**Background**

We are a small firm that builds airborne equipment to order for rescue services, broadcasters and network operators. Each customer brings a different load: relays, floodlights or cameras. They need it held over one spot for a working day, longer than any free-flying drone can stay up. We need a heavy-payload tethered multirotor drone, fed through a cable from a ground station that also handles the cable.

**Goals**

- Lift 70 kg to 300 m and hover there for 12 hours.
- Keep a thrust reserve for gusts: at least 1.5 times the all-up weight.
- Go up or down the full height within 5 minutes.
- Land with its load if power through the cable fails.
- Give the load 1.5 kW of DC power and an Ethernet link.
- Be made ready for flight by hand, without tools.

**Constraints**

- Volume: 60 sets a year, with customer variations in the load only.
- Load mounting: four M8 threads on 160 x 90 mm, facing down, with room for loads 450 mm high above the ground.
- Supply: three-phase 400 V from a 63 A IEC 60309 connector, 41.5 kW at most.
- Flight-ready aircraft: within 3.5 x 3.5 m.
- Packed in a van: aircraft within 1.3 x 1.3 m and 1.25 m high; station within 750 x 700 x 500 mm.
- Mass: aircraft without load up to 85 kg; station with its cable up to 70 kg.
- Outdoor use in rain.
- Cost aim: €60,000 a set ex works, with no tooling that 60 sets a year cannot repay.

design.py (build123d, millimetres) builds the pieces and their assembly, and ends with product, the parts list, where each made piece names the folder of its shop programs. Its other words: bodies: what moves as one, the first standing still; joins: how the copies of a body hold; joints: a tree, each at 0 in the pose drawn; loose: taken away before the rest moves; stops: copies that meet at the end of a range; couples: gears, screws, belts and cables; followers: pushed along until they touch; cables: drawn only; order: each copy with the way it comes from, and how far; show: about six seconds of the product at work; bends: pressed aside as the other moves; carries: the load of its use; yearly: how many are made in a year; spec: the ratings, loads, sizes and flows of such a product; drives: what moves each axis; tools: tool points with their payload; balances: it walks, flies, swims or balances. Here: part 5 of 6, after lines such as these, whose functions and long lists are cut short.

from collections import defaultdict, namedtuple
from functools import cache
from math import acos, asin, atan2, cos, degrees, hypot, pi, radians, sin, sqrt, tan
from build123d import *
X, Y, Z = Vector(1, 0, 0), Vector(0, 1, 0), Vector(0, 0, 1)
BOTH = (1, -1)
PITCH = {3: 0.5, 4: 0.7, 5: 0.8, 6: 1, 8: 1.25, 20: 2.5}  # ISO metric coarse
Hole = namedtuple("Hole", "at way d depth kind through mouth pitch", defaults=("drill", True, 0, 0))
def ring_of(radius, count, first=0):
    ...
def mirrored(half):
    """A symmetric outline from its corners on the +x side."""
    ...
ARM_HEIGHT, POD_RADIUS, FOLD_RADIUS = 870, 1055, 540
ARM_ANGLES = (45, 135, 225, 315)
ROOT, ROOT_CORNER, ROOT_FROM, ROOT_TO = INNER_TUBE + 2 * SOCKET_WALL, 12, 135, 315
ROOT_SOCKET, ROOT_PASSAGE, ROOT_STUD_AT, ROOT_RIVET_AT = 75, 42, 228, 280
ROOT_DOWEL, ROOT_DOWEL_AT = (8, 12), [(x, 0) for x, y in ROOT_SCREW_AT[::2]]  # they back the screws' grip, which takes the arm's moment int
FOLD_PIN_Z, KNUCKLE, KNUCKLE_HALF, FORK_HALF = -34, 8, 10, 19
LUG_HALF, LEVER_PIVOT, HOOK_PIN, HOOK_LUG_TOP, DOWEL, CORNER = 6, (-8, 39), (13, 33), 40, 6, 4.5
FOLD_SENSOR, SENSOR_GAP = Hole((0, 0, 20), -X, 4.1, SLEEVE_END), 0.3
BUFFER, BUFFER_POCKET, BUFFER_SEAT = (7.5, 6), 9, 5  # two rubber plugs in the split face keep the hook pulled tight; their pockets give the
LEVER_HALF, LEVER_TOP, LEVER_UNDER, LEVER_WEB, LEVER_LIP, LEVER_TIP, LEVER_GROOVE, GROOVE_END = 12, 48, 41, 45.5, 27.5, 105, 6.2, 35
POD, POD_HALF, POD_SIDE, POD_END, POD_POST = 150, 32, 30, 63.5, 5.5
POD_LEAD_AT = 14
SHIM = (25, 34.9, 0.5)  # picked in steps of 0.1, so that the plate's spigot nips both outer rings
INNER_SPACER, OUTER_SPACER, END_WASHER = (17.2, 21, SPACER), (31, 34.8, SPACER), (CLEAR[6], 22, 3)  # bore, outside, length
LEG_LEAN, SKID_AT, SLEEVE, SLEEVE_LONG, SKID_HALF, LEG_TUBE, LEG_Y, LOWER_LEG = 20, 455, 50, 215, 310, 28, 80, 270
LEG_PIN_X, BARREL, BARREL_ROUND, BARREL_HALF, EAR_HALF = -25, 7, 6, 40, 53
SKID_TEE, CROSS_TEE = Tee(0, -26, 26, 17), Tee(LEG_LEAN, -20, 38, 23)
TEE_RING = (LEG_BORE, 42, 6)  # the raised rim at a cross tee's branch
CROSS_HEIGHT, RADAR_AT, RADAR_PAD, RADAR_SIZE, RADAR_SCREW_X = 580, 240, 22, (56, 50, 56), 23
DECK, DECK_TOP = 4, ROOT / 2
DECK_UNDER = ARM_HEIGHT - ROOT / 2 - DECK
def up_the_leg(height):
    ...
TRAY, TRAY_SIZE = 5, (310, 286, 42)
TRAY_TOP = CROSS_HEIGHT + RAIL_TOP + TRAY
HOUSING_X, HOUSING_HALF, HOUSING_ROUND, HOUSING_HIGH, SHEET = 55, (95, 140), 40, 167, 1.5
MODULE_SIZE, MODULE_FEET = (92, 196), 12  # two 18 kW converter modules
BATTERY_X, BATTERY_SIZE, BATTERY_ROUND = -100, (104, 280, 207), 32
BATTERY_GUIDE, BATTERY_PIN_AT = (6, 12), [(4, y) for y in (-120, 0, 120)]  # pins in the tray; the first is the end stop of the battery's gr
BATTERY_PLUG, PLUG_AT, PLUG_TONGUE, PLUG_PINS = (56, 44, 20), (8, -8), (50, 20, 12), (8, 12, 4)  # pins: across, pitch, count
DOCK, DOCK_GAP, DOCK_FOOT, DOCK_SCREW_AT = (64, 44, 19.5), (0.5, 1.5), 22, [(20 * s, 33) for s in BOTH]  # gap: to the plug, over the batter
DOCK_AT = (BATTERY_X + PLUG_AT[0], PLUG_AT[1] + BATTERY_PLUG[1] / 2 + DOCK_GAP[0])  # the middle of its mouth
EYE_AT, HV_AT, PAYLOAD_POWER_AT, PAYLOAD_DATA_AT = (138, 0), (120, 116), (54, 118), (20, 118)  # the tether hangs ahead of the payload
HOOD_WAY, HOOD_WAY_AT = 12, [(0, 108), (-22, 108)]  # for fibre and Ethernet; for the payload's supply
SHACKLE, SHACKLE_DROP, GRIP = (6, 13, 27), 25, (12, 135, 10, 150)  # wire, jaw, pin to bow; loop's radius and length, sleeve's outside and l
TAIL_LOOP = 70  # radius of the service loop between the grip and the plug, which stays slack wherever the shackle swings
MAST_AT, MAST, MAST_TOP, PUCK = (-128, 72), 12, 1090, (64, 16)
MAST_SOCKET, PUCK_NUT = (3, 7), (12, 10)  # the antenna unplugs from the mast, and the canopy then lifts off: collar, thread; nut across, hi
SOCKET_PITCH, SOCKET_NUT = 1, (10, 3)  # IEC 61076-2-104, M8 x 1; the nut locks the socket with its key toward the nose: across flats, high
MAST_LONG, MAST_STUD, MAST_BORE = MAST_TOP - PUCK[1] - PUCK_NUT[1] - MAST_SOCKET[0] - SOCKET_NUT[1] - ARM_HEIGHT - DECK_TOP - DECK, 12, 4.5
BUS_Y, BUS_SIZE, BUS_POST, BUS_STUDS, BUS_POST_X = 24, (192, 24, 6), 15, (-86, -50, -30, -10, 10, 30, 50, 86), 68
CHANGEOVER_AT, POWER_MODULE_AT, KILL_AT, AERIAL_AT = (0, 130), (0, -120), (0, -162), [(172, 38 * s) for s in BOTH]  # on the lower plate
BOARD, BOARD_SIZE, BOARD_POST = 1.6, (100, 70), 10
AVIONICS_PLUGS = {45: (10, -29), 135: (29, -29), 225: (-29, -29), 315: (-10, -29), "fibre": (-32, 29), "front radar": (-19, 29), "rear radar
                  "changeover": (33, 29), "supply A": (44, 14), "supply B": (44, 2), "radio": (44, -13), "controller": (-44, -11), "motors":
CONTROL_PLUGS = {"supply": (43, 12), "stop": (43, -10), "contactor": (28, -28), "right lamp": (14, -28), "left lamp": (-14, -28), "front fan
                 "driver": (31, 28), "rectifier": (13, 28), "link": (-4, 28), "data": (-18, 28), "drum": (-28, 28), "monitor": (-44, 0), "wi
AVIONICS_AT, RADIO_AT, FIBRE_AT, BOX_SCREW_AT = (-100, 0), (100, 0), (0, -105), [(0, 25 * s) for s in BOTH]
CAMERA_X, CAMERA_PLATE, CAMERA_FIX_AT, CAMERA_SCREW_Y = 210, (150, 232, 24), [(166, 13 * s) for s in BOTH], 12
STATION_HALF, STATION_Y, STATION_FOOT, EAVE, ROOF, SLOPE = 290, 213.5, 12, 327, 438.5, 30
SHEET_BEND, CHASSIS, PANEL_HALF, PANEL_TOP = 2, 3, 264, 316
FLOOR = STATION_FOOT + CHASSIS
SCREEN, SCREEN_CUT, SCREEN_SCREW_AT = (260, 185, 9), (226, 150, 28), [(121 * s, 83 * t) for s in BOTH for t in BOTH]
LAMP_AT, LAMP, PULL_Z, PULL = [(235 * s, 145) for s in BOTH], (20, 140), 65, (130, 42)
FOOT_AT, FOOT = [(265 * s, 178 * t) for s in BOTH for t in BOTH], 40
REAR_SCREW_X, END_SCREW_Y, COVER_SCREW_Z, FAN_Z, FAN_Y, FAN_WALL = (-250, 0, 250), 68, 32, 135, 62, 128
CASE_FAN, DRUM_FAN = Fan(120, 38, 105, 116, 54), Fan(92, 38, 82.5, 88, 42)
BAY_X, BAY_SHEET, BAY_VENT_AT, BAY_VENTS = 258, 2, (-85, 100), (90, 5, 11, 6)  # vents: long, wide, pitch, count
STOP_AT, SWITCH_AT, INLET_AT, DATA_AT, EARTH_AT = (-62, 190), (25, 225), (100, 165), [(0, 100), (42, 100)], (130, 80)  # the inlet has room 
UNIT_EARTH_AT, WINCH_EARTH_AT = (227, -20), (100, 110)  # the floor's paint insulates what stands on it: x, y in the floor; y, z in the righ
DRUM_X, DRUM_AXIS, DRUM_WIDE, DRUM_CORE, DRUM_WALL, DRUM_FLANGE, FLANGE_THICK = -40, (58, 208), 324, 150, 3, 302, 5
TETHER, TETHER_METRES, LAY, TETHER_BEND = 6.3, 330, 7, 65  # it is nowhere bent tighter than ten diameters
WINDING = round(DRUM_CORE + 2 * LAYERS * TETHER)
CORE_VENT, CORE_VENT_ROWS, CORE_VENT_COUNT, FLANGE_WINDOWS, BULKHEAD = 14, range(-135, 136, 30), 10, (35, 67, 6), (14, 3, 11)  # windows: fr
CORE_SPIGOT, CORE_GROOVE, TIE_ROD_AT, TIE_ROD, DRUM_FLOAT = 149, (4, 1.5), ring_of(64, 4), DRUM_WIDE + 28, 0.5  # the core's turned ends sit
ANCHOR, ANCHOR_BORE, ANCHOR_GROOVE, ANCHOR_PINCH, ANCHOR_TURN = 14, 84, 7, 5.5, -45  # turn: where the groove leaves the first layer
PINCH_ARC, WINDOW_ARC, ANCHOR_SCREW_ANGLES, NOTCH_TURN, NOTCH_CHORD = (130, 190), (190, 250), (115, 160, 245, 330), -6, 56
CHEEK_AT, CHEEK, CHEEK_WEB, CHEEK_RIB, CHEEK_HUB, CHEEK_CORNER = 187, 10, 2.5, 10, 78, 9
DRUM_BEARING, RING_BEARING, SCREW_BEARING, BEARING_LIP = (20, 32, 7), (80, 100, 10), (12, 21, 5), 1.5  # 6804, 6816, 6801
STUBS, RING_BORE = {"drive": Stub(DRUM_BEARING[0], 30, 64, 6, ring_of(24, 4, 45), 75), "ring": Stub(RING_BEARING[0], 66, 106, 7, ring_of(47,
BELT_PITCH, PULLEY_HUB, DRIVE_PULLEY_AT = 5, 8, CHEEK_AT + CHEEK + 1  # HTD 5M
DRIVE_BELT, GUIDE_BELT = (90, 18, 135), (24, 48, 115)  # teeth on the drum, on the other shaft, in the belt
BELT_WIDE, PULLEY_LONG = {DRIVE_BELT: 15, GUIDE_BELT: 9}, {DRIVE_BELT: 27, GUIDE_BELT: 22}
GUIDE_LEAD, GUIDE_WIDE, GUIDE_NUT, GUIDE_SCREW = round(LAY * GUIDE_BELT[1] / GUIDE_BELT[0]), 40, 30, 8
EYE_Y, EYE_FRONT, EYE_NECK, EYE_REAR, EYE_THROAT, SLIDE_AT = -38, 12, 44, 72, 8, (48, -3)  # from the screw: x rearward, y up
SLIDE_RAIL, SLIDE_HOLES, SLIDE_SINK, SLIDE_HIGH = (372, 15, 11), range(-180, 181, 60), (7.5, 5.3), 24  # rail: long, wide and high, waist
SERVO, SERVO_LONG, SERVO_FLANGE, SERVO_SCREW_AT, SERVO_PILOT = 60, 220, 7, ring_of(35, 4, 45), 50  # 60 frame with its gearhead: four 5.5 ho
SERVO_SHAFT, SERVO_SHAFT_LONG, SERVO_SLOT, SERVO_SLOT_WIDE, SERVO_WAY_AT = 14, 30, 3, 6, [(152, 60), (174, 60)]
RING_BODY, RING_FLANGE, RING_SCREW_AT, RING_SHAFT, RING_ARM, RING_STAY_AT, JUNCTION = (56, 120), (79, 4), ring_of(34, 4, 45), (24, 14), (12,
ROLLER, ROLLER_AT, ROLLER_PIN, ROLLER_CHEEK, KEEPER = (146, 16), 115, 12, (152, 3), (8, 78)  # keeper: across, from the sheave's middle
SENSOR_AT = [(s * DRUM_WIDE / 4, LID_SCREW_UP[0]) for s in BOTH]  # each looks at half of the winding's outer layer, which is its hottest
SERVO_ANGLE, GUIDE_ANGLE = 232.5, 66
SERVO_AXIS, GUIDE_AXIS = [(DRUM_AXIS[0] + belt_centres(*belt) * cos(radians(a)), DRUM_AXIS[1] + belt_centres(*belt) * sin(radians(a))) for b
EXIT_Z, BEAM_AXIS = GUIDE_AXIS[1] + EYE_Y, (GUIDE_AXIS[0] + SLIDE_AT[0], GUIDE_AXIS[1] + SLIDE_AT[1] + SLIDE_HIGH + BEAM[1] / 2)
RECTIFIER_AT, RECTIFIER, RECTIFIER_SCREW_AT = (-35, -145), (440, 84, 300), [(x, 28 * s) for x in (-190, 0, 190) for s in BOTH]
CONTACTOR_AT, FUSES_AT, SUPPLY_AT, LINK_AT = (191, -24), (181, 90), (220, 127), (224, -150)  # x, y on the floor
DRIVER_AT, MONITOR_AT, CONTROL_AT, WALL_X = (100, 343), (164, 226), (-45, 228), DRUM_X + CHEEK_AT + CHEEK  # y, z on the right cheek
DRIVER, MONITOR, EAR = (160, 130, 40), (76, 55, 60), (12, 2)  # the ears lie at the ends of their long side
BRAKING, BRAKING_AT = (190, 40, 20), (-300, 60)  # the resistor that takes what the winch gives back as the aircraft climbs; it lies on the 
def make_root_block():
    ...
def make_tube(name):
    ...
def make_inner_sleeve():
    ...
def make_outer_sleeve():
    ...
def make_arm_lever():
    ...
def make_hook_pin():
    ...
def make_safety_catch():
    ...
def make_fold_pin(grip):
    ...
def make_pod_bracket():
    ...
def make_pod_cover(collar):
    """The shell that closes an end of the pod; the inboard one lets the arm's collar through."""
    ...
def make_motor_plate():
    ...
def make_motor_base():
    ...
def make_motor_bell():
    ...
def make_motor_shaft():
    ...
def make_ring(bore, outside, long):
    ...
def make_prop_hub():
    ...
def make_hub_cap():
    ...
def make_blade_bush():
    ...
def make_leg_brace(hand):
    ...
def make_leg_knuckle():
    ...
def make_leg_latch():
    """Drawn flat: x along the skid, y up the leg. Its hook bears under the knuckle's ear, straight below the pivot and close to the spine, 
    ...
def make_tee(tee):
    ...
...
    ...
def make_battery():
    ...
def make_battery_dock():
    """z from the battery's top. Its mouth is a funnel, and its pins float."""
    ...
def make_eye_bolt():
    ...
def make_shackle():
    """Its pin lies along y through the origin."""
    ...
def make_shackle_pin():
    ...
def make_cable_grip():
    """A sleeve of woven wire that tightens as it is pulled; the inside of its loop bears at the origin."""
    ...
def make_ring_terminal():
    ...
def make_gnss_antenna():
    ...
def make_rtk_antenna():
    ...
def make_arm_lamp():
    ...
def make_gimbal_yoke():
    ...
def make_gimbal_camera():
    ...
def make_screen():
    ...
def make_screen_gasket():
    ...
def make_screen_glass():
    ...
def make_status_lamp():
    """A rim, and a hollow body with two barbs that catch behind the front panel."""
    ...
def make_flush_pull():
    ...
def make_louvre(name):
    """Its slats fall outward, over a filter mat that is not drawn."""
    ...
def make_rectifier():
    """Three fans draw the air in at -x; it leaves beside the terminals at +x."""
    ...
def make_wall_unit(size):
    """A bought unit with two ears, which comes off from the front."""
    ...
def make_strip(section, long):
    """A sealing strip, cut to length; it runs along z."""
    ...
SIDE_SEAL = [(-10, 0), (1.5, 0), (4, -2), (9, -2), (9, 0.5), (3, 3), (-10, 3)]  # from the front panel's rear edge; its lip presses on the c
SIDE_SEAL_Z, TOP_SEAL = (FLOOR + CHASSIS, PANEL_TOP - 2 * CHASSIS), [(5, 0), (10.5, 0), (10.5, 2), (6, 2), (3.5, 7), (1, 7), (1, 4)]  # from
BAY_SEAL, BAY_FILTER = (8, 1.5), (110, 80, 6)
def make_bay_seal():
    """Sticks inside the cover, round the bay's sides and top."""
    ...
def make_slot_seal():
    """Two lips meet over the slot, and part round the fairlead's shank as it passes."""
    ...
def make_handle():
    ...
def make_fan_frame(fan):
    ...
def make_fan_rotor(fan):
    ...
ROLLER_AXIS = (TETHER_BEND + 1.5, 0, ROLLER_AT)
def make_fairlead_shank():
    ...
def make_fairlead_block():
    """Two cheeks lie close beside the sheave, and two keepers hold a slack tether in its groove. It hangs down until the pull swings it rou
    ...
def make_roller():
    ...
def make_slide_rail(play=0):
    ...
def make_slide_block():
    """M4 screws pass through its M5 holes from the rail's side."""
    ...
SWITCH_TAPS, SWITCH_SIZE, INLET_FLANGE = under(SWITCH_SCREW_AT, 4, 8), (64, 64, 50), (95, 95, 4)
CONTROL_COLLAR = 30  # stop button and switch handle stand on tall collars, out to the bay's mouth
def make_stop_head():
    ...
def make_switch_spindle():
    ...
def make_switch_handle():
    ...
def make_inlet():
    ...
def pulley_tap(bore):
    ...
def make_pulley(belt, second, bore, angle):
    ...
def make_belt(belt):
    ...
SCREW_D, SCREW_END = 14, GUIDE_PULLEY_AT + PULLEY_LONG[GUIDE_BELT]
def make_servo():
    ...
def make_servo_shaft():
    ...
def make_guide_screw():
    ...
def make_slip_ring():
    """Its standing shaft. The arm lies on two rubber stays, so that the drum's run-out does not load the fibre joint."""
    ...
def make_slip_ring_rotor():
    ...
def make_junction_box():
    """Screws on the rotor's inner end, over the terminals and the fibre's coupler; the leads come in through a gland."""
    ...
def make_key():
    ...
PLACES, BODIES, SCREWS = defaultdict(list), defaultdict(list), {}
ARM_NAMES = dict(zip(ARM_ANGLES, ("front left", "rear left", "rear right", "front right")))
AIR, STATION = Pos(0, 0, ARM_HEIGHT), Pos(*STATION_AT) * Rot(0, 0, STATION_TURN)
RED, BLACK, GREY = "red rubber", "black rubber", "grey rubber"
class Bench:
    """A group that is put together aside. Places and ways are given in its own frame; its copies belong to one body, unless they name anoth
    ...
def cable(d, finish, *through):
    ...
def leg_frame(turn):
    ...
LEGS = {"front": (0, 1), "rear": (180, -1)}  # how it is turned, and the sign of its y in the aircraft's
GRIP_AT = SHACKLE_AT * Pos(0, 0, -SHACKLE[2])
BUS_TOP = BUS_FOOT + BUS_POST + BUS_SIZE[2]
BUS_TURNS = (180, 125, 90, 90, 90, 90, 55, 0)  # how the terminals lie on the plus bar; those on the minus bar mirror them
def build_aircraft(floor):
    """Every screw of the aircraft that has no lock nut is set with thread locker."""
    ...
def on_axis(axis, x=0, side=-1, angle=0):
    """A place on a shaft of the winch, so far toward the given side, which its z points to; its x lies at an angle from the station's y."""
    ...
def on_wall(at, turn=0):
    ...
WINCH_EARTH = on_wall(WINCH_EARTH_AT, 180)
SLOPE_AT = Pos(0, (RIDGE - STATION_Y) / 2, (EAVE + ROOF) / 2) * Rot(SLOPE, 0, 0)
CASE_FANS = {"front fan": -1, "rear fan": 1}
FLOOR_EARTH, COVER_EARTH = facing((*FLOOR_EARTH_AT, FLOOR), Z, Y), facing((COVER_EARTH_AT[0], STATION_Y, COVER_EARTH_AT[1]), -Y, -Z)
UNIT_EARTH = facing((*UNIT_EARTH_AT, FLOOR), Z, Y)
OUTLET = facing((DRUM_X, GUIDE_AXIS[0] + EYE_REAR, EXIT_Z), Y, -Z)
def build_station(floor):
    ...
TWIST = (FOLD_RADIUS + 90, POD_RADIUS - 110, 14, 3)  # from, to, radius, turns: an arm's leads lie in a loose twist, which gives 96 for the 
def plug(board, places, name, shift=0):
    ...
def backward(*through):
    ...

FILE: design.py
def wire_aircraft():
    centre = Bench("", AIR, "frame")
    at, top, module_top = centre.at, DECK_TOP + DECK, TRAY_TOP + HOUSING_HIGH - ARM_HEIGHT
    board, battery_top = centre.seen_from(Pos(*AVIONICS_AT, top) * Rot(0, 0, 90)), TRAY_TOP + BATTERY_SIZE[2] - ARM_HEIGHT
    changeover_y, changeover_top, fibre_y = CHANGEOVER_AT[1] - CHANGEOVER[0] / 2, CHANGEOVER[2] - DECK_TOP, FIBRE_AT[1] + FIBRE_BOX[0] / 2

    def terminal(k, pole):
        way = X.rotate(Axis.Z, pole * BUS_TURNS[k])
        return at(Vector(BUS_STUDS[k], pole * BUS_Y, BUS_TOP + 4.6) + way * 27, way)

    def lug(k, pole):
        """A thin lead that shares a terminal."""
        return at((BUS_STUDS[k], pole * (BUS_Y + 12), BUS_TOP + 9), Z)

    def slot_y(side, shift=0):
        return side * (59 + shift) + 3

    def below_deck(name, x, side, shift=0):
        """From a plug of the avionics board down through a slot of the upper deck."""
        over = [at((x - 16, side * (54 + shift), 56), X)] if x > -30 else []
        return [plug(board, AVIONICS_PLUGS, name, shift / 4), at((-62, side * (46 + shift), 67), (1, 0.8 * side, 0)), *over, at((x, slot_y(side, shift), top - 2), -Z)]

    for angle in ARM_ANGLES:
        arm, outer = centre.seen_from(Rot(0, 0, angle)), f"{ARM_NAMES[angle]} arm"
        front, left = 1 if angle in (45, 315) else -1, 1 if angle < 180 else -1

        def in_root(y, z, to):
            return [arm.at((x, y, z), X) for x in (ROOT_FROM - 3, to)]

        def to_driver(side, y, z, x):
            turn, (start, end, radius, turns) = POD_SIDE - y, TWIST
            twist = [arm.at((start + (end - start) * k / (4 * turns), u, v), (end - start, -2 * pi * turns * v, 2 * pi * turns * u), outer)
                     for k, (u, v) in enumerate(ring_of(radius, 4, degrees(atan2(z, side * y))) * turns)]
            return [*in_root(side * y, z, FOLD_RADIUS - 50), arm.at((FOLD_RADIUS + 50, side * y, z), X, outer), *twist, arm.at((end + 20, side * y, z), X, outer), arm.at((POD_RADIUS + x - turn, side * y, z), X, outer),
                    arm.at((POD_RADIUS + x, side * POD_SIDE, z), Y * side, outer)]

        for side in BOTH:
            for pole in BOTH:  # the far bar's leads go round the barrier's end, plus above and minus below
                k, out = (3.5 + front * (2.5 if pole == left else 3.5)), 3.2 * side * front * left
                around = [at((front * (137 - out), 0, 10 * pole), Y * left), at((front * (110 - out), left * (35 - out), 13 * pole), (-front, 0.7 * left, 0)),
                          at((front * (88 - 1.5 * out), left * 68, 9 * pole), (-0.1 * front, left, -0.1 * pole))]
                cable(6, RED if pole > 0 else BLACK, terminal(int(k), pole), *(around if pole != left else []), *to_driver(side, 9, 4.5 * pole, POD_LEAD_AT))
            cable(3, GREY, *below_deck(angle, 38 * front, left, 1.6 * side), *to_driver(side, 2.5, 0, POD_LEAD_AT + 7))
        cable(2.5, GREY, *below_deck(angle, 34 * front, left, 5), *in_root(5, 12, ROOT_TO - 20), arm.at((FOLD_RADIUS - SENSOR_LONG - SENSOR_GAP, 0, FOLD_SENSOR.at[2]), X))
        if front > 0:
            cable(2.5, BLACK, *below_deck(angle, 42, left, -5), *in_root(0, -11, ROOT_STUD_AT - 12), arm.at((ROOT_STUD_AT, 0, 6 - DECK_TOP), -Z), arm.at((ROOT_STUD_AT, 0, -DECK_TOP), -Z))
        if front == left:
            cable(2.5, BLACK, at((22 * front, left * CONTROLLER[1] / 2, top + 20), Y * left), at((26 * front, slot_y(left, -6), top - 2), -Z),
                  *in_root(0, 11, ROOT_STUD_AT - 10), arm.at((ROOT_STUD_AT, 0, DECK_TOP - STUD), Z))

    housing = Bench("", Pos(0, 0, TRAY_TOP), "frame")
    for pole in BOTH:
        colour = RED if pole > 0 else BLACK
        for k, x in ((4, 10), (5, 62)):
            cable(9.5, colour, at((x, pole * 58, module_top), Z), at((BUS_STUDS[k] + (x - 10) / 10, pole * 82, -DECK_TOP - 3), (0, 0, 1)), *backward(terminal(k, pole)))
        socket_back, module_end = Vector(*HV_AT, 9) + Y * 3 * pole, MODULE_SIZE[1] / 2
        cable(4, colour, housing.at(socket_back + X * 3, Z), housing.at((138, module_end, 46 - 5 * pole), -Y))
        cable(4, colour, housing.at(socket_back - X * 3, Z), housing.at((85, 124, 40 + 5 * pole), -X), housing.at((43, module_end, 40 + 5 * pole), -Y))
    dock_x, dock_y, dock_z = DOCK_AT[0] + DOCK[0] / 2, DOCK_AT[1], battery_top + BATTERY_PLUG[2] / 2
    for k, out in ((2, 0), (3, 11)):  # the battery's dock: plus through the changeover unit, minus straight to its bar
        cable(9.5, RED, at((dock_x, dock_y + 38 - out, dock_z), (1, 0.3, 0.3)), at((out - 33, 73 - out / 4, -DECK_TOP - 2), (0.5, 0.75, 0.45)), at((1.4 * out - 24, changeover_y, -17), (0, 1, 0.2)))
        cable(9.5, RED, at((BUS_STUDS[k], changeover_y, BUS_TOP + 4.6), -Y), *backward(terminal(k, 1)))
        cable(9.5, BLACK, at((dock_x, dock_y + 6 + out, dock_z), X), at((out - 31, -12, dock_z - 6), (0, -1, -0.25)), at((out - 32, -53, battery_top - 2), -Y),
              at((1.3 * out - 31, -82, -DECK_TOP - 2), (out / 50, 0, 1)), *backward(terminal(k, -1)))
    cable(3, GREY, at((dock_x - 4, dock_y + DOCK[1], dock_z), Y), at((-41, 82, -DECK_TOP - 2), (0.3, 0.3, 1)), at((-47, changeover_y, -8), Y))
    cable(3, BLACK, lug(3, -1), at((-4, 0, 20), Y), at((0, 70, 12), (0, 1, -0.2)), at((0, changeover_y, 2), Y))
    cable(3, BLACK, at((*KILL_AT, 12 - DECK_TOP), Z), at((0, -120, 10), Y), at((-2, 0, 24), Y), at((-4, 100, 20), Y), at((-4, 120, changeover_top), -Z))
    power_y = POWER_MODULE_AT[1] + POWER_MODULE[0] / 2
    cable(2.5, RED, lug(4, 1), at((14, 0, 20), -Y), at((20, -70, 10), (0, -1, -0.5)), at((20, power_y, -20), -Y))
    cable(2.5, BLACK, lug(4, -1), at((16, -52, 13), -Y), at((24, -84, -8), (0, -0.5, -1)), at((24, power_y, -20), -Y))
    cable(3, RED, at((-10, POWER_MODULE_AT[1], POWER_MODULE[2] - DECK_TOP), Z), at((-4, -80, 14), (0, 1, 0.4)), at((0, -56, top), Z), at((0, -CONTROLLER[1] / 2, top + 20), Y))

    def through_hood(shift, way=0):
        """Up from the housing's outlet room, through the hood and the lower plate."""
        x, y = HOUSING_X + HOOD_WAY_AT[way][0] + shift, HOOD_WAY_AT[way][1]
        return [at((x, y, module_top - 4), Z), at((x, 84, module_top + 24), (0, -0.7, 1)), at((x + 12, 76, -DECK_TOP - 3), Z)]

    to_fibre = [at((64, 30, 22), -Y), at((50, -50, 22), (-0.5, -1, 0.2))]
    cable(2, "yellow rubber", housing.at((*HV_AT, 9), Z), housing.at((80, 112, 120), (-0.5, 0, 1)), *through_hood(2.5), *to_fibre, at((30, -62, top + 2), (-0.3, -0.3, 1)), at((24, fibre_y, top + 12), -Y))
    cable(3, GREY, housing.at((*PAYLOAD_DATA_AT, 11), Z), *through_hood(-1.5), *to_fibre, at((22, -60, top + 2), (-0.4, -0.3, 1)), at((14, fibre_y, top + 14), -Y))
    for pole in BOTH:
        cable(4, RED if pole > 0 else BLACK, housing.at((PAYLOAD_POWER_AT[0] + 4 * pole, PAYLOAD_POWER_AT[1], 9), Z), *through_hood(2.2 * pole, 1), at((46 + 3 * pole, changeover_y, -8), Y))
    cable(4, BLACK, *below_deck("supply A", -4, 1, 4), at((-2, 58, -DECK_TOP), -Z), at((-2, 40, module_top), -Z))
    cable(4, BLACK, *below_deck("supply B", 46, 1, -4), at((52, 60, 8), (0, 0, -1)), at((48, 62, -DECK_TOP), -Z), at((76, 40, module_top), -Z))
    cable(3, GREY, plug(board, AVIONICS_PLUGS, "changeover"), at((-90, 70, 60), (1, 0.7, 0)), at((-30, 112, top), -Z), at((-30, 116, changeover_top), -Z))
    cable(4, GREY, plug(board, AVIONICS_PLUGS, "controller"), at((-68, -36, 67), (1, 0.5, 0)), at((-CONTROLLER[0] / 2, -18, top + 22), X))
    cable(4, GREY, plug(board, AVIONICS_PLUGS, "motors"), at((-84, -20, 66), (1, 1, 0)), at((-CONTROLLER[0] / 2, 0, top + 22), X))
    cable(3, GREY, plug(board, AVIONICS_PLUGS, "radio"), at((-60, 42, 64), X), at((30, 38, 52), X), at((RADIO_AT[0] - RADIO[0] / 2, 25, top + 8), X))
    cable(3, GREY, plug(board, AVIONICS_PLUGS, "fibre"), at((-95, -62, 62), (1, -1, 0)), at((-FIBRE_BOX[1] / 2, FIBRE_AT[1], top + 10), X))
    cable(3, GREY, at((FIBRE_BOX[1] / 2, FIBRE_AT[1], top + 10), X), at((RADIO_AT[0] - 10, -RADIO[1] / 2, top + 8), Y))
    for s, (x, y) in zip(BOTH, AERIAL_AT):
        cable(2.5, BLACK, at((RADIO_AT[0] - RADIO[0] / 2, 12 * s, top + 8), -X), at((52, 42 * s, top + 8), Y * s), at((52, slot_y(s, -4), top - 4), -Z), at((110, 44 * s, 23), X), at((x - 14, y, 10), (1, 0, -0.7)), at((x, y, AERIAL_STUD - DECK_TOP - DECK), -Z))
    cable(3, BLACK, *below_deck("gnss", -48, 1, 6), at((-70, 60, 16), (-1, 0, -0.2)), at((-112, 68, 5), (-1, 0.3, 0)), at((*MAST_AT, top - MAST_STUD - 2), Z), at((*MAST_AT, top + MAST_LONG - STUD), Z))
    to_camera = [at((110, -20, 22), (1, 0.5, 0)), at((146, 0, 0), -Z), at((144, 0, -DECK_TOP), -Z), at((158, 0, -45), X), at((CAMERA_X - 18, 0, -45), X)]
    cable(3, BLACK, *below_deck("camera", 48, -1, -8), *to_camera)
    cable(3, GREY, at((32, fibre_y, top + 10), Y), at((42, -60, top - 2), -Z), *to_camera)
    for name, (turn, hand) in LEGS.items():
        leg = Bench("", leg_frame(turn) * Pos(0, LEG_Y, 0), "frame")
        cable(3, BLACK, *below_deck(f"{name} radar", 49 * hand, hand, -8), at((120 * hand, 50 * hand, 20), X * hand), leg.at((0, 0, up_the_leg(DECK_UNDER) + 8), -Z),
              leg.at((0, 0, RADAR_AT + 11), -Z), leg.at((0, 11, RADAR_AT), Y), leg.at((0, RADAR_PAD, RADAR_AT), Y))


def wire_station():
    station, floor, back = Bench("", STATION, "station"), Bench("", Location(), "station"), BAY_X - BAY_SHEET
    at, board, screen, lid = station.at, station.seen_from(on_wall(CONTROL_AT, 90)), station.seen_from(SLOPE_AT * Pos(0, 0, SHEET - SCREEN_CUT[2])), station.seen_from(LID_SLOPE)
    (switch_y, switch_z), (drum_y, drum_z), rectifier_x, ring_x = SWITCH_AT, DRUM_AXIS, RECTIFIER_AT[0] + RECTIFIER[0] / 2, DRUM_X + STUB_FROM + STUBS["ring"].end + RING_SHAFT[1]
    contactor_top, fuses_top, supply_top, link_top = [FLOOR + size[2] for size in (CONTACTOR, FUSES, SUPPLY, FIBRE_BOX)]
    driver_under, monitor_under, monitor_y = DRIVER_AT[1] - DRIVER[1] / 2, MONITOR_AT[1] - MONITOR[0] / 2, MONITOR_AT[0] - MONITOR[1] / 2

    def inlet(x, angle):
        """A lead's way out of the side of the inlet's terminal room."""
        way = Y.rotate(Axis.X, angle)
        return at(Vector(x, *INLET_AT) + way * 35, way)

    def leaving(name, x, way):
        """From a plug of the control board, round one bend."""
        across, up = CONTROL_PLUGS[name][::-1]
        return [plug(board, CONTROL_PLUGS, name), at(Vector(x, CONTROL_AT[0] - across, CONTROL_AT[1] + up) + way * 16, way)]

    def over_rectifier(k, to=140):
        return [at((196, -100 - 6 * k, 296), Z), at((170, -108 - 6 * k, PANEL_TOP + 9), -X), at((to, -108 - 6 * k, PANEL_TOP + 9), -X)]

    cable(14, BLACK, inlet(233, 72), at((232, 72, 304), -Y), at((230, switch_y, switch_z + 32), -Z))
    cable(14, BLACK, at((213, 15, switch_z - 32), -Z), at((211, 15, contactor_top), -Z))
    cable(14, BLACK, at((206, -76, contactor_top), Z), at((228, -116, 205), (0.1, -0.4, 1)), at((230, -130, 245), Z), at((rectifier_x, -130, 290), -X))
    lug_end, green = ((27, 0, 4.6), X), "green rubber"
    cable(6, green, at((back - 4.6, EARTH_AT[0] - 27, EARTH_AT[1]), -Y), at((248, 78, 108), Z), *backward(inlet(247, 245)))
    cable(6, green, station.seen_from(FLOOR_EARTH).at(*lug_end), at((242, 40, 45), (0, 1, 0.2)), at((240, 97, 100), Z), *backward(inlet(240, 270)))
    cable(6, green, station.seen_from(COVER_EARTH).at(*lug_end), at((243, 180, 260), (0, -0.3, -1)), *backward(inlet(243, 35)))
    cable(3, green, at((WALL_X + MONITOR[2], 155, 235), X), at((231, 143, 218), (0, -0.6, -0.8)), *backward(inlet(231, 50)))
    unit_lug, winch_lug = [station.seen_from(earth).at(*lug_end) for earth in (UNIT_EARTH, WINCH_EARTH)]
    cable(6, green, unit_lug, at((228, 27, 40), Z), at((228, 7, 60), -Y), at((227, -88, 56), -Y), at((rectifier_x, -130, 56), -X))
    cable(3, green, unit_lug, at((231, SUPPLY_AT[1] - SUPPLY[1] / 2, 22), Y))
    cable(4, green, unit_lug, at((220, 42, 55), Z), at((220, 42, 88), Z), at((198, 42, WINCH_EARTH_AT[1]), -X), *backward(winch_lug))
    cable(3, green, winch_lug, at((163, 61, 122), Z), at((163, 73, 134), Y), at((163, 130, 185), Z), at((163, 130, driver_under), Z))
    cable(5, BLACK, at((214, switch_y + 32, 225), Y), at((208, 85, 195), -Z), at((190, 85, fuses_top), -Z))
    cable(5, BLACK, at((186, 108, fuses_top), Z), at((SUPPLY_AT[0] - SUPPLY[0] / 2, 108, fuses_top + 20), X))
    cable(5, BLACK, at((172, 124, fuses_top), Z), at((172, 130, 170), Z), at((172, 130, driver_under), Z))
    cable(7, "orange rubber", at((rectifier_x, -122, 160), X), at((208, -98, 160), Y), at((195, -30, 158), Y), at((195, drum_y - 22, 158), Y), at((195, drum_y, 180), Z), at((ring_x, drum_y, drum_z - 6), -X))
    cable(4, "orange rubber", at((rectifier_x, -112, 146), X), at((198, -96, 146), Y), at((198, 120, 146), Y), at((200, 150, monitor_under), Z))  # the monitor's two measuring leads
    cable(2, "yellow rubber", at((ring_x, drum_y, drum_z), X), at((ring_x + 30, drum_y, drum_z + 30), Z), at((ring_x + 30, drum_y - 30, drum_z + 60), -Y), at((208, -110, 268), -Y), at((216, -155, 215), -Z), at((224, -155, link_top), -Z))
    cable(4, GREY, at((236, -125, link_top), Z), at((228, -80, 75), (0, 1, 0.4)), at((226, -18, 98), Y), at((BAY_X - 16, *DATA_AT[0]), X))
    cable(4, GREY, at((208, -178, link_top), Z), at((204, -165, 220), (0, 0.2, 1)), *over_rectifier(2, 110), screen.at((60, 0, 0), Z))

    cable(4, RED, *leaving("supply", 198, -Z), at((200, -20, 180), (0, 0.7, -0.7)), at((200, 32, 140), (0, 1, -0.2)), at((214, 62, supply_top), -Z))
    cable(4, GREY, *leaving("stop", 192, -Z), at((195, STOP_AT[0], 208), -Z), at((BAY_X - 47, *STOP_AT), X))
    cable(4, GREY, *leaving("contactor", 190, -Z), at((186, -12, contactor_top), -Z))
    cable(4, GREY, *leaving("right lamp", 200, -Y), at((216, -150, 180), (0.2, -1, -0.4)), at((LAMP_AT[0][0], CHASSIS_FRONT + 2, 160), -Y))
    cable(4, GREY, *leaving("driver", 190, Z), at((182, -30, 320), Y), at((182, DRIVER_AT[0] - DRIVER[0] / 2, 320), Y))
    cable(4, GREY, *leaving("rectifier", 198, -Y), at((200, -100, 241), -Y), at((rectifier_x, -115, 241), -X))
    cable(4, GREY, *leaving("link", 194, -Y), at((204, -135, 180), -Z), at((208, -135, link_top), -Z))
    cable(4, GREY, *leaving("data", 198, -Z), at((226, -45, 150), (0.2, 1, -0.5)), at((227, 22, 104), (0, 1, -0.3)), at((BAY_X - 16, *DATA_AT[1]), X))
    cable(4, GREY, *leaving("drum", 194, Y), at((190, drum_y - 24, drum_z + 4), Y), at((ring_x, drum_y - 7, drum_z + 4), -X))
    cable(4, GREY, *leaving("monitor", 190, Y), at((201, 30, 176), Y), at((201, 80, 176), Y), at((200, monitor_y, monitor_under + 12), Y))
    near, far = [lid.at((x, up, PROBE[1]), -Z) for x, up in SENSOR_AT]
    cable(3, GREY, *leaving("winding", 190, -Y), *over_rectifier(0, 90), at((DRUM_X + SENSOR_AT[0][0] + 14, -106, 343), (-1, 0, 0.3)), near)
    cable(3, GREY, *backward(near), at((DRUM_X + SENSOR_AT[0][0] - 14, -101, 346), -X), at((DRUM_X + SENSOR_AT[1][0] + 14, -101, 346), -X), far)
    cable(4, GREY, *leaving("screen", 194, -Y), *over_rectifier(1, 125), screen.at((80, 0, 0), Z))
    cable(4, GREY, *leaving("left lamp", 197, -Y), *over_rectifier(5, -245), at((-275, -165, 290), -Z), at((-272, -190, 190), -Z), at((-252, -196, 164), X), at((LAMP_AT[1][0], CHASSIS_FRONT + 2, 160), -Y))
    fan_x, fan_top = CHASSIS_END + CHASSIS + 12, FAN_Z + CASE_FAN.size / 2
    for k, (name, s) in enumerate(CASE_FANS.items(), 3):
        cable(3, BLACK, *leaving(name, 190 + k, -Y), *over_rectifier(k, -260), at((-305, -105, 270 + 4 * s), (-0.2, 0.7, -0.7)), at((fan_x, s * FAN_Y - 22, fan_top + 26 + 4 * s), (0, 1, -0.4)), at((fan_x, s * FAN_Y, fan_top), -Z))
    for k, ((d, colour), (y, z)) in enumerate(zip(((6, "orange rubber"), (5, GREY)), SERVO_WAY_AT)):  # power and brake; encoder
        cable(d, colour, at((DRUM_X - CHEEK_AT + SERVO_LONG, SERVO_AXIS[0] + 10 - 20 * k, SERVO_AXIS[1]), X), at((40 + 15 * k, -10, 35), Y), at((60 + 15 * k, 110, 35 + 8 * k), (0.4, 1, 0)), at((130, y, z), X), at((WALL_X + 2, y, z), X),
              at((181 + 8 * k, y - 2, 88), Z), at((181 + 8 * k, 130, 165), Z), at((181 + 8 * k, 130, driver_under), Z))
    (braking_x, braking_y), braking_z = BRAKING_AT, FLOOR + 12
    cable(6, "orange rubber", at((188, DRIVER_AT[0] - DRIVER[0] / 2, 336), -Y), at((188, -114, 330), -Y), *[at((x, -144, PANEL_TOP + 9), -X) for x in (158, -270)], at((braking_x, -142, 295), -Z), at((braking_x, -138, braking_z + 30), -Z),
          at((braking_x, -108, braking_z), Y), at((braking_x, braking_y - BRAKING[0] / 2, braking_z), Y))  # the braking resistor's two cores and earth, screened

    drum, gland = station.seen_from(on_axis(DRUM_AXIS, side=1), "drum"), STUB_FROM + STUBS["ring"].end - RING_BODY[1] - JUNCTION[0] - 12

    def in_groove(angle, deep=TETHER / 2 + 0.2, fall=0):
        out = X.rotate(Axis.Z, ANCHOR_TURN + angle)
        return drum.at(Vector(*GROOVE_CENTRE, DRUM_WIDE / 2 - deep) + out * TETHER_BEND, Z.cross(out) - Z * fall)

    sheath_end = in_groove(WINDOW_ARC[1] - 8, ANCHOR + 2, 0.5)
    cable(TETHER, BLACK, *[in_groove(angle) for angle in (60, 100)], *[in_groove(angle, ANCHOR_PINCH / 2) for angle in PINCH_ARC], sheath_end)
    # Its stripped cores and its buffered fibre are long enough to follow the slip ring out of its stub, and so is the fan's lead
    cable(5, BLACK, sheath_end, drum.at((-36, -51, 105), -Z), drum.at((-36, -51, gland - 12), -Z), drum.at((-18, -26, gland - 43), (36, 51, 0)), drum.at((-1.5, -1.5, gland - 12), Z), drum.at((-1.5, -1.5, gland + 8), Z))
    cable(2.5, GREY, drum.at((0, DRUM_FAN.size / 2 - 1, sum(BULKHEAD[:2]) + DRUM_FAN.deep - DRUM_WIDE / 2), Z), drum.at((22, 46, 70), Z), drum.at((36, 34, 88), (1, -1, 0)), drum.at((47, 20, 70), -Z),
          drum.at((46, 19, gland - 8), -Z), drum.at((24, 10, gland - 30), (-1, -0.4, 0)), drum.at((2, 2, gland - 8), Z), drum.at((2, 2, gland + 8), Z))
    lie, frame, loop, sleeve = TETHER / 2 + 0.2, Bench("", Location(), "frame"), GRIP[1], GRIP[3]
    grip, plug_end, leaves = frame.seen_from(GRIP_AT, "shackle"), TRAY_TOP - TRAY - 58, Y.rotate(Axis.X, -3)
    outlet, pitch = station.seen_from(OUTLET, "swivel"), ROLLER_AXIS[0]
    loop_middle = Vector(EYE_AT[0], HV_AT[1] + TAIL_LOOP, GRIP_AT.position.Z - loop)
    tail = [frame.at(loop_middle + Z.rotate(Axis.X, -angle) * TAIL_LOOP + X * (HV_AT[0] - EYE_AT[0]) * angle / 270, Y.rotate(Axis.X, -angle)) for angle in (0, 90, 180, 270)]
    round_sheave = [outlet.at(Vector(ROLLER_AXIS) - X.rotate(Axis.Y, angle) * pitch, Z.rotate(Axis.Y, angle)) for angle in (0, 45, 90)]
    cable(TETHER, BLACK, at(Vector(DRUM_X, *DRUM_AXIS) + X.cross(leaves) * (WINDING + TETHER) / 2, leaves, "guide"), at((DRUM_X, GUIDE_AXIS[0] + EYE_NECK, EXIT_Z), Y, "guide"), *round_sheave,
          at((DRUM_X - 20, 400, 110), (-0.3, 0.1, -1)), at((DRUM_X - 140, 410, lie), -X),
          at((-440, 260, lie), (-1, -1.6, 0)), floor.at((330, 900, lie), (-1, -0.9, 0)), floor.at((EYE_AT[0], 250, lie), -Y),
          grip.at((0, 0, -loop - sleeve), Z), grip.at((0, 0, -loop), Z), grip.at((0, TAIL_LOOP, TAIL_LOOP - loop), Y), *tail, frame.at((*HV_AT, plug_end), Z))


FLOOR_BENCH = Bench("floor", Location(), "station")
build_station(FLOOR_BENCH)
build_aircraft(FLOOR_BENCH)
wire_aircraft()
wire_station()


def copies(piece, shape):
    return [at * shape for at in PLACES[piece]]


if __name__ == "__main__":
    assembly = Compound(children=[
        *copies("Chassis", make_chassis()),  # Chassis
        *copies("Station hood", make_station_hood()),  # Station hood
        *copies("Bay end cap", make_end_cap(1)),  # Bay end cap
        *copies("Fan end cap", make_end_cap(-1)),  # Fan end cap
        *copies("Bay panel", make_bay_panel()),  # Bay panel
        *copies("Winch cover", make_winch_cover()),  # Winch cover
        *copies("Front stay", make_front_stay()),  # Front stay
        *copies("Left cheek", make_winch_cheek(-1)),  # Left cheek
        *copies("Right cheek", make_winch_cheek(1)),  # Right cheek
        *copies("Drum core", make_drum_core()),  # Drum core
        *copies("Drum flange", make_drum_flange("ring")),  # Drum flange
        *copies("Intake flange", make_drum_flange("drive")),  # Intake flange
        *copies("Tether anchor", make_tether_anchor()),  # Tether anchor
        *copies("Fan bulkhead", make_fan_bulkhead()),  # Fan bulkhead
        *copies("Drive stub", make_drum_stub("drive")),  # Drive stub
        *copies("Slip ring stub", make_drum_stub("ring")),  # Slip ring stub
        *copies("Guide beam", make_guide_beam()),  # Guide beam
        *copies("Cable guide", make_cable_guide()),  # Cable guide
        *copies("Control board", make_board()),  # Control board
        *copies("Lower deck", make_lower_deck()),  # Lower deck
        *copies("Upper deck", make_upper_deck()),  # Upper deck
        *copies("Busbar", make_busbar()),  # Busbar
        *copies("Bus barrier", make_bus_barrier()),  # Bus barrier
        *copies("Camera plate", make_camera_plate()),  # Camera plate
        *copies("Avionics board", make_board()),  # Avionics board
        *copies("Antenna mast", make_antenna_mast()),  # Antenna mast
        *copies("Canopy", make_canopy()),  # Canopy
        *copies("Front canopy block", make_canopy_block(1)),  # Front canopy block
        *copies("Rear canopy block", make_canopy_block(-1)),  # Rear canopy block
        *copies("Payload rail", make_payload_rail()),  # Payload rail
        *copies("Cross tube", make_tube("Cross tube")),  # Cross tube
        *copies("Cross tee", make_tee(CROSS_TEE)),  # Cross tee
        *copies("Tee ring", make_ring(*TEE_RING)),  # Tee ring
        *copies("Tray", make_tray()),  # Tray
        *copies("Housing half", make_housing_half(False)),  # Housing half
        *copies("Outlet half", make_housing_half(True)),  # Outlet half
        *copies("Converter hood", make_converter_hood()),  # Converter hood
        *copies("Upper leg tube", make_tube("Upper leg tube")),  # Upper leg tube
        *copies("Leg socket", make_leg_socket()),  # Leg socket
        *copies("Radar clamp", make_radar_clamp()),  # Radar clamp
        *copies("Front leg brace", make_leg_brace(1)),  # Front leg brace
        *copies("Rear leg brace", make_leg_brace(-1)),  # Rear leg brace
        *copies("Leg knuckle", make_leg_knuckle()),  # Leg knuckle
        *copies("Leg pin", make_fold_pin(2 * EAR_HALF)),  # Leg pin
        *copies("Leg latch", make_leg_latch()),  # Leg latch
        *copies("Lower leg tube", make_tube("Lower leg tube")),  # Lower leg tube
        *copies("Skid tee", make_tee(SKID_TEE)),  # Skid tee
        *copies("Skid tube", make_tube("Skid tube")),  # Skid tube
        *copies("Root block", make_root_block()),  # Root block
        *copies("Inner arm tube", make_tube("Inner arm tube")),  # Inner arm tube
        *copies("Inner sleeve", make_inner_sleeve()),  # Inner sleeve
        *copies("Outer sleeve", make_outer_sleeve()),  # Outer sleeve
        *copies("Arm pin", make_fold_pin(2 * FORK_HALF)),  # Arm pin
        *copies("Arm lever", make_arm_lever()),  # Arm lever
        *copies("Hook pin", make_hook_pin()),  # Hook pin
        *copies("Safety catch", make_safety_catch()),  # Safety catch
        *copies("Outer arm tube", make_tube("Outer arm tube")),  # Outer arm tube
        *copies("Pod bracket", make_pod_bracket()),  # Pod bracket
        *copies("Inner pod cover", make_pod_cover(True)),  # Inner pod cover
        *copies("Outer pod cover", make_pod_cover(False)),  # Outer pod cover
        *copies("Motor plate", make_motor_plate()),  # Motor plate
        *copies("Motor base", make_motor_base()),  # Motor base
        *copies("Motor bell", make_motor_bell()),  # Motor bell
        *copies("Motor shaft", make_motor_shaft()),  # Motor shaft
        *copies("Inner spacer", make_ring(*INNER_SPACER)),  # Inner spacer
        *copies("Outer spacer", make_ring(*OUTER_SPACER)),  # Outer spacer
        *copies("End washer", make_ring(*END_WASHER)),  # End washer
        *copies("Propeller hub", make_prop_hub()),  # Propeller hub
        *copies("Hub cap", make_hub_cap()),  # Hub cap
        *copies("Blade bush", make_blade_bush()),  # Blade bush

        *copies("Upper blade", make_blade(-1)),  # Upper blade
        *copies("Lower blade", make_blade(1)),  # Lower blade
        *copies("Disc spring", make_disc_spring()),  # Disc spring
        *copies("Shim", make_ring(*SHIM)),  # Shim
        *copies("Stator", make_stator()),  # Stator
        *copies("Magnet ring", make_magnet_ring()),  # Magnet ring
        *copies("Speed controller", make_esc()),  # Speed controller
        *copies("Fold sensor", make_round([(2, 0), (2, SENSOR_LONG)])),  # Fold sensor
        *copies("Fold buffer", make_round([(BUFFER[0] / 2, 0), (BUFFER[0] / 2, BUFFER[1], 1)])),  # Fold buffer
        *copies("Ball plunger", make_detent_body()),  # Ball plunger
        *copies("Ball plunger ball", make_detent_ball()),  # Ball plunger ball
        *copies("Payload post", make_payload_post()),  # Payload post
        *copies("Skid sleeve", make_round([(SLEEVE / 2, 0, 4), (SLEEVE / 2, SLEEVE_LONG, 18)], holes=[Hole((0, 0, 0), Z, LEG_TUBE + 0.1, SKID_HALF - LEG_Y - SKID_TEE.end)])),  # Skid sleeve
        *copies("Radar", make_unit((RADAR_SIZE[0], RADAR_SIZE[2], RADAR_SIZE[1]), 8, RADAR_TAPS, 6)),  # Radar
        *copies("Converter module", make_converter()),  # Converter module
        *copies("Battery", make_battery()),  # Battery
        *copies("Battery dock", make_battery_dock()),  # Battery dock
        *copies("Payload socket", make_round([(10, -TRAY - 9), (10, 0), (14, 0), (14, 3), (10.5, 3), (10.5, 20, 1)], holes=[Hole((4 * s, 0, 20), -Z, 4, 14) for s in BOTH])),  # Payload socket
        *copies("Changeover unit", make_unit(CHANGEOVER, 4, UNIT_TAPS)),  # Changeover unit
        *copies("Power module", make_unit(POWER_MODULE, 3, BOX_TAPS)),  # Power module
        *copies("Arming switch", make_round([(8, -16), (8, 0), (9.5, 0), (9.5, 1.5, 1)])),  # Arming switch
        *copies("Eye bolt", make_eye_bolt()),  # Eye bolt
        *copies("Shackle", make_shackle()),  # Shackle
        *copies("Shackle pin", make_shackle_pin()),  # Shackle pin
        *copies("Cable grip", make_cable_grip()),  # Cable grip
        *copies("Tether socket", make_round([(10, -TRAY - 9), (10, 0), (15, 0), (15, 4), (12, 4), (12, 16)])),  # Tether socket
        *copies("Socket nut M20", make_nut(20, 26, 4)),  # Socket nut M20
        *copies("Tether plug", make_round([(15, 0, 1), (15, 18, 1), (12, 20), (12, 42), (6, 54)], holes=[Hole((0, 0, 0), Z, 24, 12.5)])),  # Tether plug
        *copies("Insulator", make_round([(10, 0, 1), (10, BUS_POST, 1)], holes=INSULATOR_TAPS)),  # Insulator
        *copies("Grommet", make_ring(*GROMMET)),  # Grommet
        *copies("Deck grommet", make_round([(RADAR_WAY / 2 - 0.05, -DECK), (RADAR_WAY / 2 - 0.05, 0), (7, 0), (7, 1.5)], [(3.5, -DECK), (3.5, 1.5)])),  # Deck grommet
        *copies("Edge grommet", make_edge_grommet()),  # Edge grommet
        *copies("Ring terminal", make_ring_terminal()),  # Ring terminal
        *copies("Earth lug", make_ring_terminal()),  # Earth lug
        *copies("Lock washer", make_ring(6.4, 11, 0.7)),  # Lock washer
        *copies("Earth stud", make_screw(CAP, 6, 20)),  # Earth stud
        *copies("Flight controller", make_unit(CONTROLLER, 5, CONTROLLER_TAPS, 2)),  # Flight controller
        *copies("Damper", make_round([(DAMPER[0] / 2, 0), (DAMPER[0] / 2, DAMPER[1]), (1.5, DAMPER[1]), (1.5, DAMPER[1] + DAMPER[2])], holes=DAMPER_TAP)),  # Damper
        *copies("Radio", make_unit(RADIO, 4, BOX_TAPS)),  # Radio
        *copies("Radio antenna", make_round([(3, -AERIAL_STUD), (3, 0), (AERIAL[0] / 2, 0), (AERIAL[0] / 2, AERIAL[1], 4)])),  # Radio antenna
        *copies("Fibre converter", make_unit(FIBRE_BOX, 3, BOX_TAPS)),  # Fibre converter
        *copies("Mast socket", make_round([(4, -STUD - SOCKET_NUT[1]), (4, 0), (MAST / 2, 0), (MAST / 2, MAST_SOCKET[0]), (4, MAST_SOCKET[0]), (4, sum(MAST_SOCKET))])),  # Mast socket
        *copies("Socket nut M8", make_nut(8, *SOCKET_NUT)),  # Socket nut M8
        *copies("GNSS antenna", make_gnss_antenna()),  # GNSS antenna
        *copies("RTK antenna", make_rtk_antenna()),  # RTK antenna
        *copies("Arm lamp", make_arm_lamp()),  # Arm lamp
        *copies("Gimbal base", make_round([(18, -16, 2), (18, 0)], holes=[*GIMBAL_TAPS, Hole((0, 0, -16), Z, 8, 6.1)])),  # Gimbal base
        *copies("Gimbal yoke", make_gimbal_yoke()),  # Gimbal yoke
        *copies("Gimbal camera", make_gimbal_camera()),  # Gimbal camera
        *copies("Tether", make_round([(WINDING / 2, -DRUM_WIDE / 2), (WINDING / 2, DRUM_WIDE / 2)], [(DRUM_CORE / 2, -DRUM_WIDE / 2), (DRUM_CORE / 2, DRUM_WIDE / 2)])),  # Tether
        *copies("Winch servo", make_servo()),  # Winch servo
        *copies("Winch servo shaft", make_servo_shaft()),  # Winch servo shaft
        *copies("Guide screw", make_guide_screw()),  # Guide screw
        *copies("Guide nut", make_ring(SCREW_D + 0.1, GUIDE_NUT - 0.05, GUIDE_WIDE)),  # Guide nut
        *copies("Guide rail", make_slide_rail()),  # Guide rail
        *copies("Guide carriage", make_slide_block()),  # Guide carriage
        *copies("Slip ring", make_slip_ring()),  # Slip ring
        *copies("Slip ring rotor", make_slip_ring_rotor()),  # Slip ring rotor
        *copies("Junction box", make_junction_box()),  # Junction box
        *copies("Winding sensor", make_round([(PROBE[0] / 2, -PROBE[1]), (PROBE[0] / 2, 0), (PROBE[2] / 2, 0), (PROBE[2] / 2, PROBE[3], 1)])),  # Winding sensor
        *copies("Cable roller", make_roller()),  # Cable roller
        *copies("Fairlead shank", make_fairlead_shank()),  # Fairlead shank
        *copies("Fairlead block", make_fairlead_block()),  # Fairlead block
        *copies("Key", make_key()),  # Key
        *copies("Pulley 90T", make_pulley(DRIVE_BELT, 0, DRUM_BEARING[0], SERVO_ANGLE)),  # Pulley 90T
        *copies("Pulley 18T", make_pulley(DRIVE_BELT, 1, SERVO_SHAFT, SERVO_ANGLE)),  # Pulley 18T
        *copies("Pulley 24T", make_pulley(GUIDE_BELT, 0, DRUM_BEARING[0], GUIDE_ANGLE)),  # Pulley 24T
        *copies("Pulley 48T", make_pulley(GUIDE_BELT, 1, SCREW_BEARING[0], GUIDE_ANGLE)),  # Pulley 48T
        *copies("Drive belt", make_belt(DRIVE_BELT)),  # Drive belt
        *copies("Guide belt", make_belt(GUIDE_BELT)),  # Guide belt
        *copies("Rectifier", make_rectifier()),  # Rectifier
        *copies("Insulation monitor", make_wall_unit(MONITOR)),  # Insulation monitor
        *copies("Contactor", make_unit(CONTACTOR, 3, UNIT_TAPS)),  # Contactor
        *copies("Branch fuses", make_unit(FUSES, 2, UNIT_TAPS)),  # Branch fuses
        *copies("24 V supply", make_unit(SUPPLY, 2, UNIT_TAPS)),  # 24 V supply
        *copies("Servo driver", make_wall_unit(DRIVER)),  # Servo driver
        *copies("Braking resistor", make_wall_unit(BRAKING)),  # Braking resistor
        *copies("Fan", make_fan_frame(CASE_FAN)),  # Fan
        *copies("Fan rotor", make_fan_rotor(CASE_FAN)),  # Fan rotor
        *copies("Drum fan", make_fan_frame(DRUM_FAN)),  # Drum fan
        *copies("Drum fan rotor", make_fan_rotor(DRUM_FAN)),  # Drum fan rotor
        *copies("Filter louvre", make_louvre("Filter louvre")),  # Filter louvre
        *copies("Tall louvre", make_louvre("Tall louvre")),  # Tall louvre
        *copies("Bay filter", make_unit(BAY_FILTER, 4)),  # Bay filter
        *copies("Bay seal", make_bay_seal()),  # Bay seal
        *copies("Top seal", make_strip(TOP_SEAL, 2 * PANEL_HALF)),  # Top seal
        *copies("Side seal", make_strip(SIDE_SEAL, SIDE_SEAL_Z[1] - SIDE_SEAL_Z[0])),  # Side seal
        *copies("Floor seal", make_strip(mirrored([(FLOOR_SEAL[0] / 2, 0), (FLOOR_SEAL[0] / 2, FLOOR_SEAL[1])]), 2 * CHEEK_AT)),  # Floor seal
        *copies("Slot seal", make_slot_seal()),  # Slot seal
        *copies("Handle", make_handle()),  # Handle
        *copies("Touch screen", make_screen()),  # Touch screen
        *copies("Screen glass", make_screen_glass()),  # Screen glass
        *copies("Screen gasket", make_screen_gasket()),  # Screen gasket
        *copies("Status lamp", make_status_lamp()),  # Status lamp
        *copies("Flush pull", make_flush_pull()),  # Flush pull
        *copies("Emergency stop", make_round([(10.5, -47), (10.5, -13), (11, -13), (11, 0), (14.75, 0), (14.75, CONTROL_COLLAR, 1.2)], holes=[Hole((0, 0, CONTROL_COLLAR), -Z, 18.1, 6)])),  # Emergency stop
        *copies("Emergency stop head", make_stop_head()),  # Emergency stop head
        *copies("Stop button ring", make_ring(22, 29, 6)),  # Stop button ring
        *copies("Main switch", make_unit(SWITCH_SIZE, 4, [*SWITCH_TAPS, Hole((0, 0, 0), Z, 8.1, 20)])),  # Main switch
        *copies("Main switch spindle", make_switch_spindle()),  # Main switch spindle
        *copies("Switch handle", make_switch_handle()),  # Switch handle
        *copies("Mains inlet", make_inlet()),  # Mains inlet
        *copies("Data socket", make_round([(8, -16), (8, 0), (11, 0), (11, 4), (9, 4), (9, 18, 1)], holes=[Hole((0, 0, 18), -Z, 12, 12)])),  # Data socket
        *copies("Socket nut M16", make_nut(16, 20, 4)),  # Socket nut M16
        *copies("Rubber foot", make_round([(FOOT / 2 - 2, -STATION_FOOT, 1.2), (FOOT / 2, 0)], [(5.5, -STATION_FOOT), (5.5, -3.4), (2.65, -3.4), (2.65, 0)])),  # Rubber foot
        *copies("Bearing 6003 inner ring", make_bearing_ring("6003", True)),  # Bearing 6003 inner ring
        *copies("Bearing 6003 outer ring", make_bearing_ring("6003", False)),  # Bearing 6003 outer ring
        *copies("Bearing 6804 inner ring", make_bearing_ring("6804", True)),  # Bearing 6804 inner ring
        *copies("Bearing 6804 outer ring", make_bearing_ring("6804", False)),  # Bearing 6804 outer ring
        *copies("Bearing 6816 inner ring", make_thin_bearing_ring(True)),  # Bearing 6816 inner ring
        *copies("Bearing 6816 outer ring", make_thin_bearing_ring(False)),  # Bearing 6816 outer ring
        *copies("Bearing 6801 inner ring", make_bearing_ring("6801", True)),  # Bearing 6801 inner ring
        *copies("Bearing 6801 outer ring", make_bearing_ring("6801", False)),  # Bearing 6801 outer ring
        *copies("Hinge bush", make_hinge_bush(9.5)),  # Hinge bush
        *copies("Blade bolt", make_shoulder_screw(*BLADE_BOLT)),  # Blade bolt
        *copies("Latch screw", make_shoulder_screw(*LATCH_SCREW)),  # Latch screw
        *copies("Catch screw", make_shoulder_screw(*CATCH_SCREW)),  # Catch screw
        *copies("Wave washer M4", make_ring(4.3, 9, 0.5)),  # Wave washer M4
        *copies("Wave washer M8", make_ring(8.4, 16, 0.5)),  # Wave washer M8
        *copies("Dowel pin", make_dowel(DOWEL, 2 * LEVER_HALF)),  # Dowel pin
        *copies("Root dowel", make_dowel(*ROOT_DOWEL)),  # Root dowel
        *copies("Battery pin", make_dowel(*BATTERY_GUIDE)),  # Battery pin
        *copies("Tie rod", make_round([(2.4, -TIE_ROD), (3, 0.6 - TIE_ROD), (3, 0)])),  # Tie rod
        *copies("E-clip", make_e_clip()),  # E-clip
        *copies("Blind rivet", make_rivet()),  # Blind rivet
        *copies("Insert", make_round([(2.5, -6), (2.5, 0)], [(2, -6), (2, 0)])),  # Insert
        *copies("Standoff", make_nut(3, 5.5, BOARD_POST)),  # Standoff
        *copies("Clinch nut M4", make_clinch_nut(4)),  # Clinch nut M4
        *copies("Clinch nut M5", make_clinch_nut(5)),  # Clinch nut M5
        *copies("Lock nut M4", make_nut(4, 7, 3.2, 1.8)),  # Lock nut M4
        *copies("Lock nut M5", make_nut(5, 8, 4.7, 1.5)),  # Lock nut M5
        *copies("Lock nut M6", make_nut(6, 10, 5.2, 1.8)),  # Lock nut M6
        *copies("Washer M5", make_ring(5.3, 10, 1)),  # Washer M5
        *copies("Nut M6", make_nut(6, 10, 5.2)),  # Nut M6
        *copies("Nut M8", make_nut(8, 13, 6.8)),  # Nut M8
        *copies("Countersunk screw M4x12", make_screw(COUNTERSUNK, 4, 12)),  # Countersunk screw M4x12
        *copies("Countersunk screw M5x12", make_screw(COUNTERSUNK, 5, 12)),  # Countersunk screw M5x12
        *copies("Countersunk screw M6x20", make_screw(COUNTERSUNK, 6, 20)),  # Countersunk screw M6x20
        *copies("Set screw M4x8", make_screw(SET, 4, 8)),  # Set screw M4x8
        *copies("Set screw M5x6", make_screw(SET, 5, 6)),  # Set screw M5x6
        *copies("Set screw M5x8", make_screw(SET, 5, 8)),  # Set screw M5x8
        *copies("Set screw M8x8", make_screw(SET, 8, 8)),  # Set screw M8x8
        *copies("Cap screw M3x6", make_screw(CAP, 3, 6)),  # Cap screw M3x6
        *copies("Cap screw M3x8", make_screw(CAP, 3, 8)),  # Cap screw M3x8
        *copies("Cap screw M4x20", make_screw(CAP, 4, 20)),  # Cap screw M4x20
        *copies("Cap screw M4x30", make_screw(CAP, 4, 30)),  # Cap screw M4x30
        *copies("Cap screw M5x20", make_screw(CAP, 5, 20)),  # Cap screw M5x20
        *copies("Cap screw M5x25", make_screw(CAP, 5, 25)),  # Cap screw M5x25
        *copies("Cap screw M5x30", make_screw(CAP, 5, 30)),  # Cap screw M5x30
        *copies("Cap screw M6x12", make_screw(CAP, 6, 12)),  # Cap screw M6x12
        *copies("Cap screw M6x20", make_screw(CAP, 6, 20)),  # Cap screw M6x20
        *copies("Button screw M3x6", make_screw(BUTTON, 3, 6)),  # Button screw M3x6
        *copies("Button screw M3x8", make_screw(BUTTON, 3, 8)),  # Button screw M3x8
        *copies("Button screw M4x8", make_screw(BUTTON, 4, 8)),  # Button screw M4x8
        *copies("Button screw M4x10", make_screw(BUTTON, 4, 10)),  # Button screw M4x10
        *copies("Button screw M4x12", make_screw(BUTTON, 4, 12)),  # Button screw M4x12
        *copies("Button screw M4x30", make_screw(BUTTON, 4, 30)),  # Button screw M4x30
        *copies("Button screw M5x8", make_screw(BUTTON, 5, 8)),  # Button screw M5x8
        *copies("Button screw M5x10", make_screw(BUTTON, 5, 10)),  # Button screw M5x10
        *copies("Button screw M5x12", make_screw(BUTTON, 5, 12)),  # Button screw M5x12
        *copies("Button screw M5x35", make_screw(BUTTON, 5, 35)),  # Button screw M5x35
        *copies("Button screw M6x10", make_screw(BUTTON, 6, 10)),  # Button screw M6x10
        *copies("Button screw M6x12", make_screw(BUTTON, 6, 12)),  # Button screw M6x12
        *copies("Button screw M6x16", make_screw(BUTTON, 6, 16)),  # Button screw M6x16
        *copies("Button screw M6x20", make_screw(BUTTON, 6, 20)),  # Button screw M6x20
    ])


def made(material, finish, *names):
    return {name: {"folder": name.lower().replace(" ", "_"), "material": material, "finish": finish} for name in names}


def bought(name, material, finish, grams, *threads, **more):
    return {"bought": name, "material": material, "finish": finish, "grams": grams, **({"threads": list(threads)} if threads else {}), **more}


def thread(d, start, end, male=True, pitch=None):
    return {"male": male, "d": d, "pitch": pitch or PITCH[d], "from": [0, 0, start], "to": [0, 0, end]}


def taps(holes):
    return [{"male": False, "d": h.d, "pitch": h.pitch, "from": list(h.at), "to": list(Vector(h.at) + h.way * h.depth)} for h in holes]


def shoulder_screw(d, long, grams):
    size, thread_long = SHOULDERS[d][:2]
    return bought(f"shoulder screw {d} x {long}, M{size}, ISO 7379, 12.9", "alloy steel 12.9", "blackened steel", grams, thread(size, 0, -thread_long))


def pulley(belt, second, bore, grams):
    return bought(f"timing pulley HTD 5M, {belt[second]} teeth, {BELT_WIDE[belt]} mm belt, bore {bore}", "aluminium 6061", "aluminium", grams, *taps([pulley_tap(bore)]))


def timing_belt(belt):
    wide, teeth = BELT_WIDE[belt], belt[2]
    return bought(f"timing belt round-tooth 5 mm, {wide} wide, endless, {teeth * BELT_PITCH} long, {teeth} teeth", "rubber", "black rubber", round(0.017 * wide * teeth), flexible=True)


DARK, WHITE = "#1e1e20 paint", "#e6e7ea paint"
FRAMELESS = "frameless outrunner motor 111 x 28, 24 slots, 28 poles, 96 V, 34 rpm/V, 57 A, 16 N m"
GIMBAL, WINCH_SERVO = "gimbal camera with two brushless servo motors, 12 V 4 W, Ethernet", "AC servo motor 60 frame, 400 W, 1.27 N m, IP65, with encoder, 24 V brake and 3 to 1 planetary gearhead"
LEVEL_WIND, SLIP_RING = f"self-reversing lead screw {SCREW_D} x {GUIDE_LEAD} with follower nut", "slip ring 2 x 30 A 1500 V and 2 x 2 A, with fibre rotary joint and terminal box, IP65"
AXIAL_FAN, CORE_FAN = "cooling fan with brushless motor, 120 square, 24 V 24 W, 320 m3/h", "cooling fan with brushless motor, 92 square, 24 V 30 W, 260 m3/h, 500 Pa"
PANEL_PC, PLUNGER = "touch panel computer 10.1 inch, 24 V 12 W, CAN and Ethernet", "ball plunger M6 x 14, slot, steel, 7 to 14 N"
BLADE, D_SHACKLE = "folding propeller blade for 49 inch, carbon skin on foam, solid carbon root, matched in pairs, ", "D shackle 6 mm with screw pin, stainless, 250 kg"
FAIRLEAD = f"swivel fairlead for {TETHER} mm cable, 2 kN: sheave {ROLLER[0]} on sealed ball bearings, two keepers, hollow shank M20"
SLIDE, THIN_BEARING = f"profile rail and carriage {SLIDE_RAIL[1]}, flanged, stainless, {SLIDE_RAIL[0]} long", "sealed thin-section ball bearing 6816, 80 x 100 x 10"
STOP_BUTTON, ISOLATOR = "one-piece emergency stop, 22 mm hole, 40 mm mushroom, two NC contacts 24 V 3 A", "switch disconnector 63 A 400 V, 3-pole"
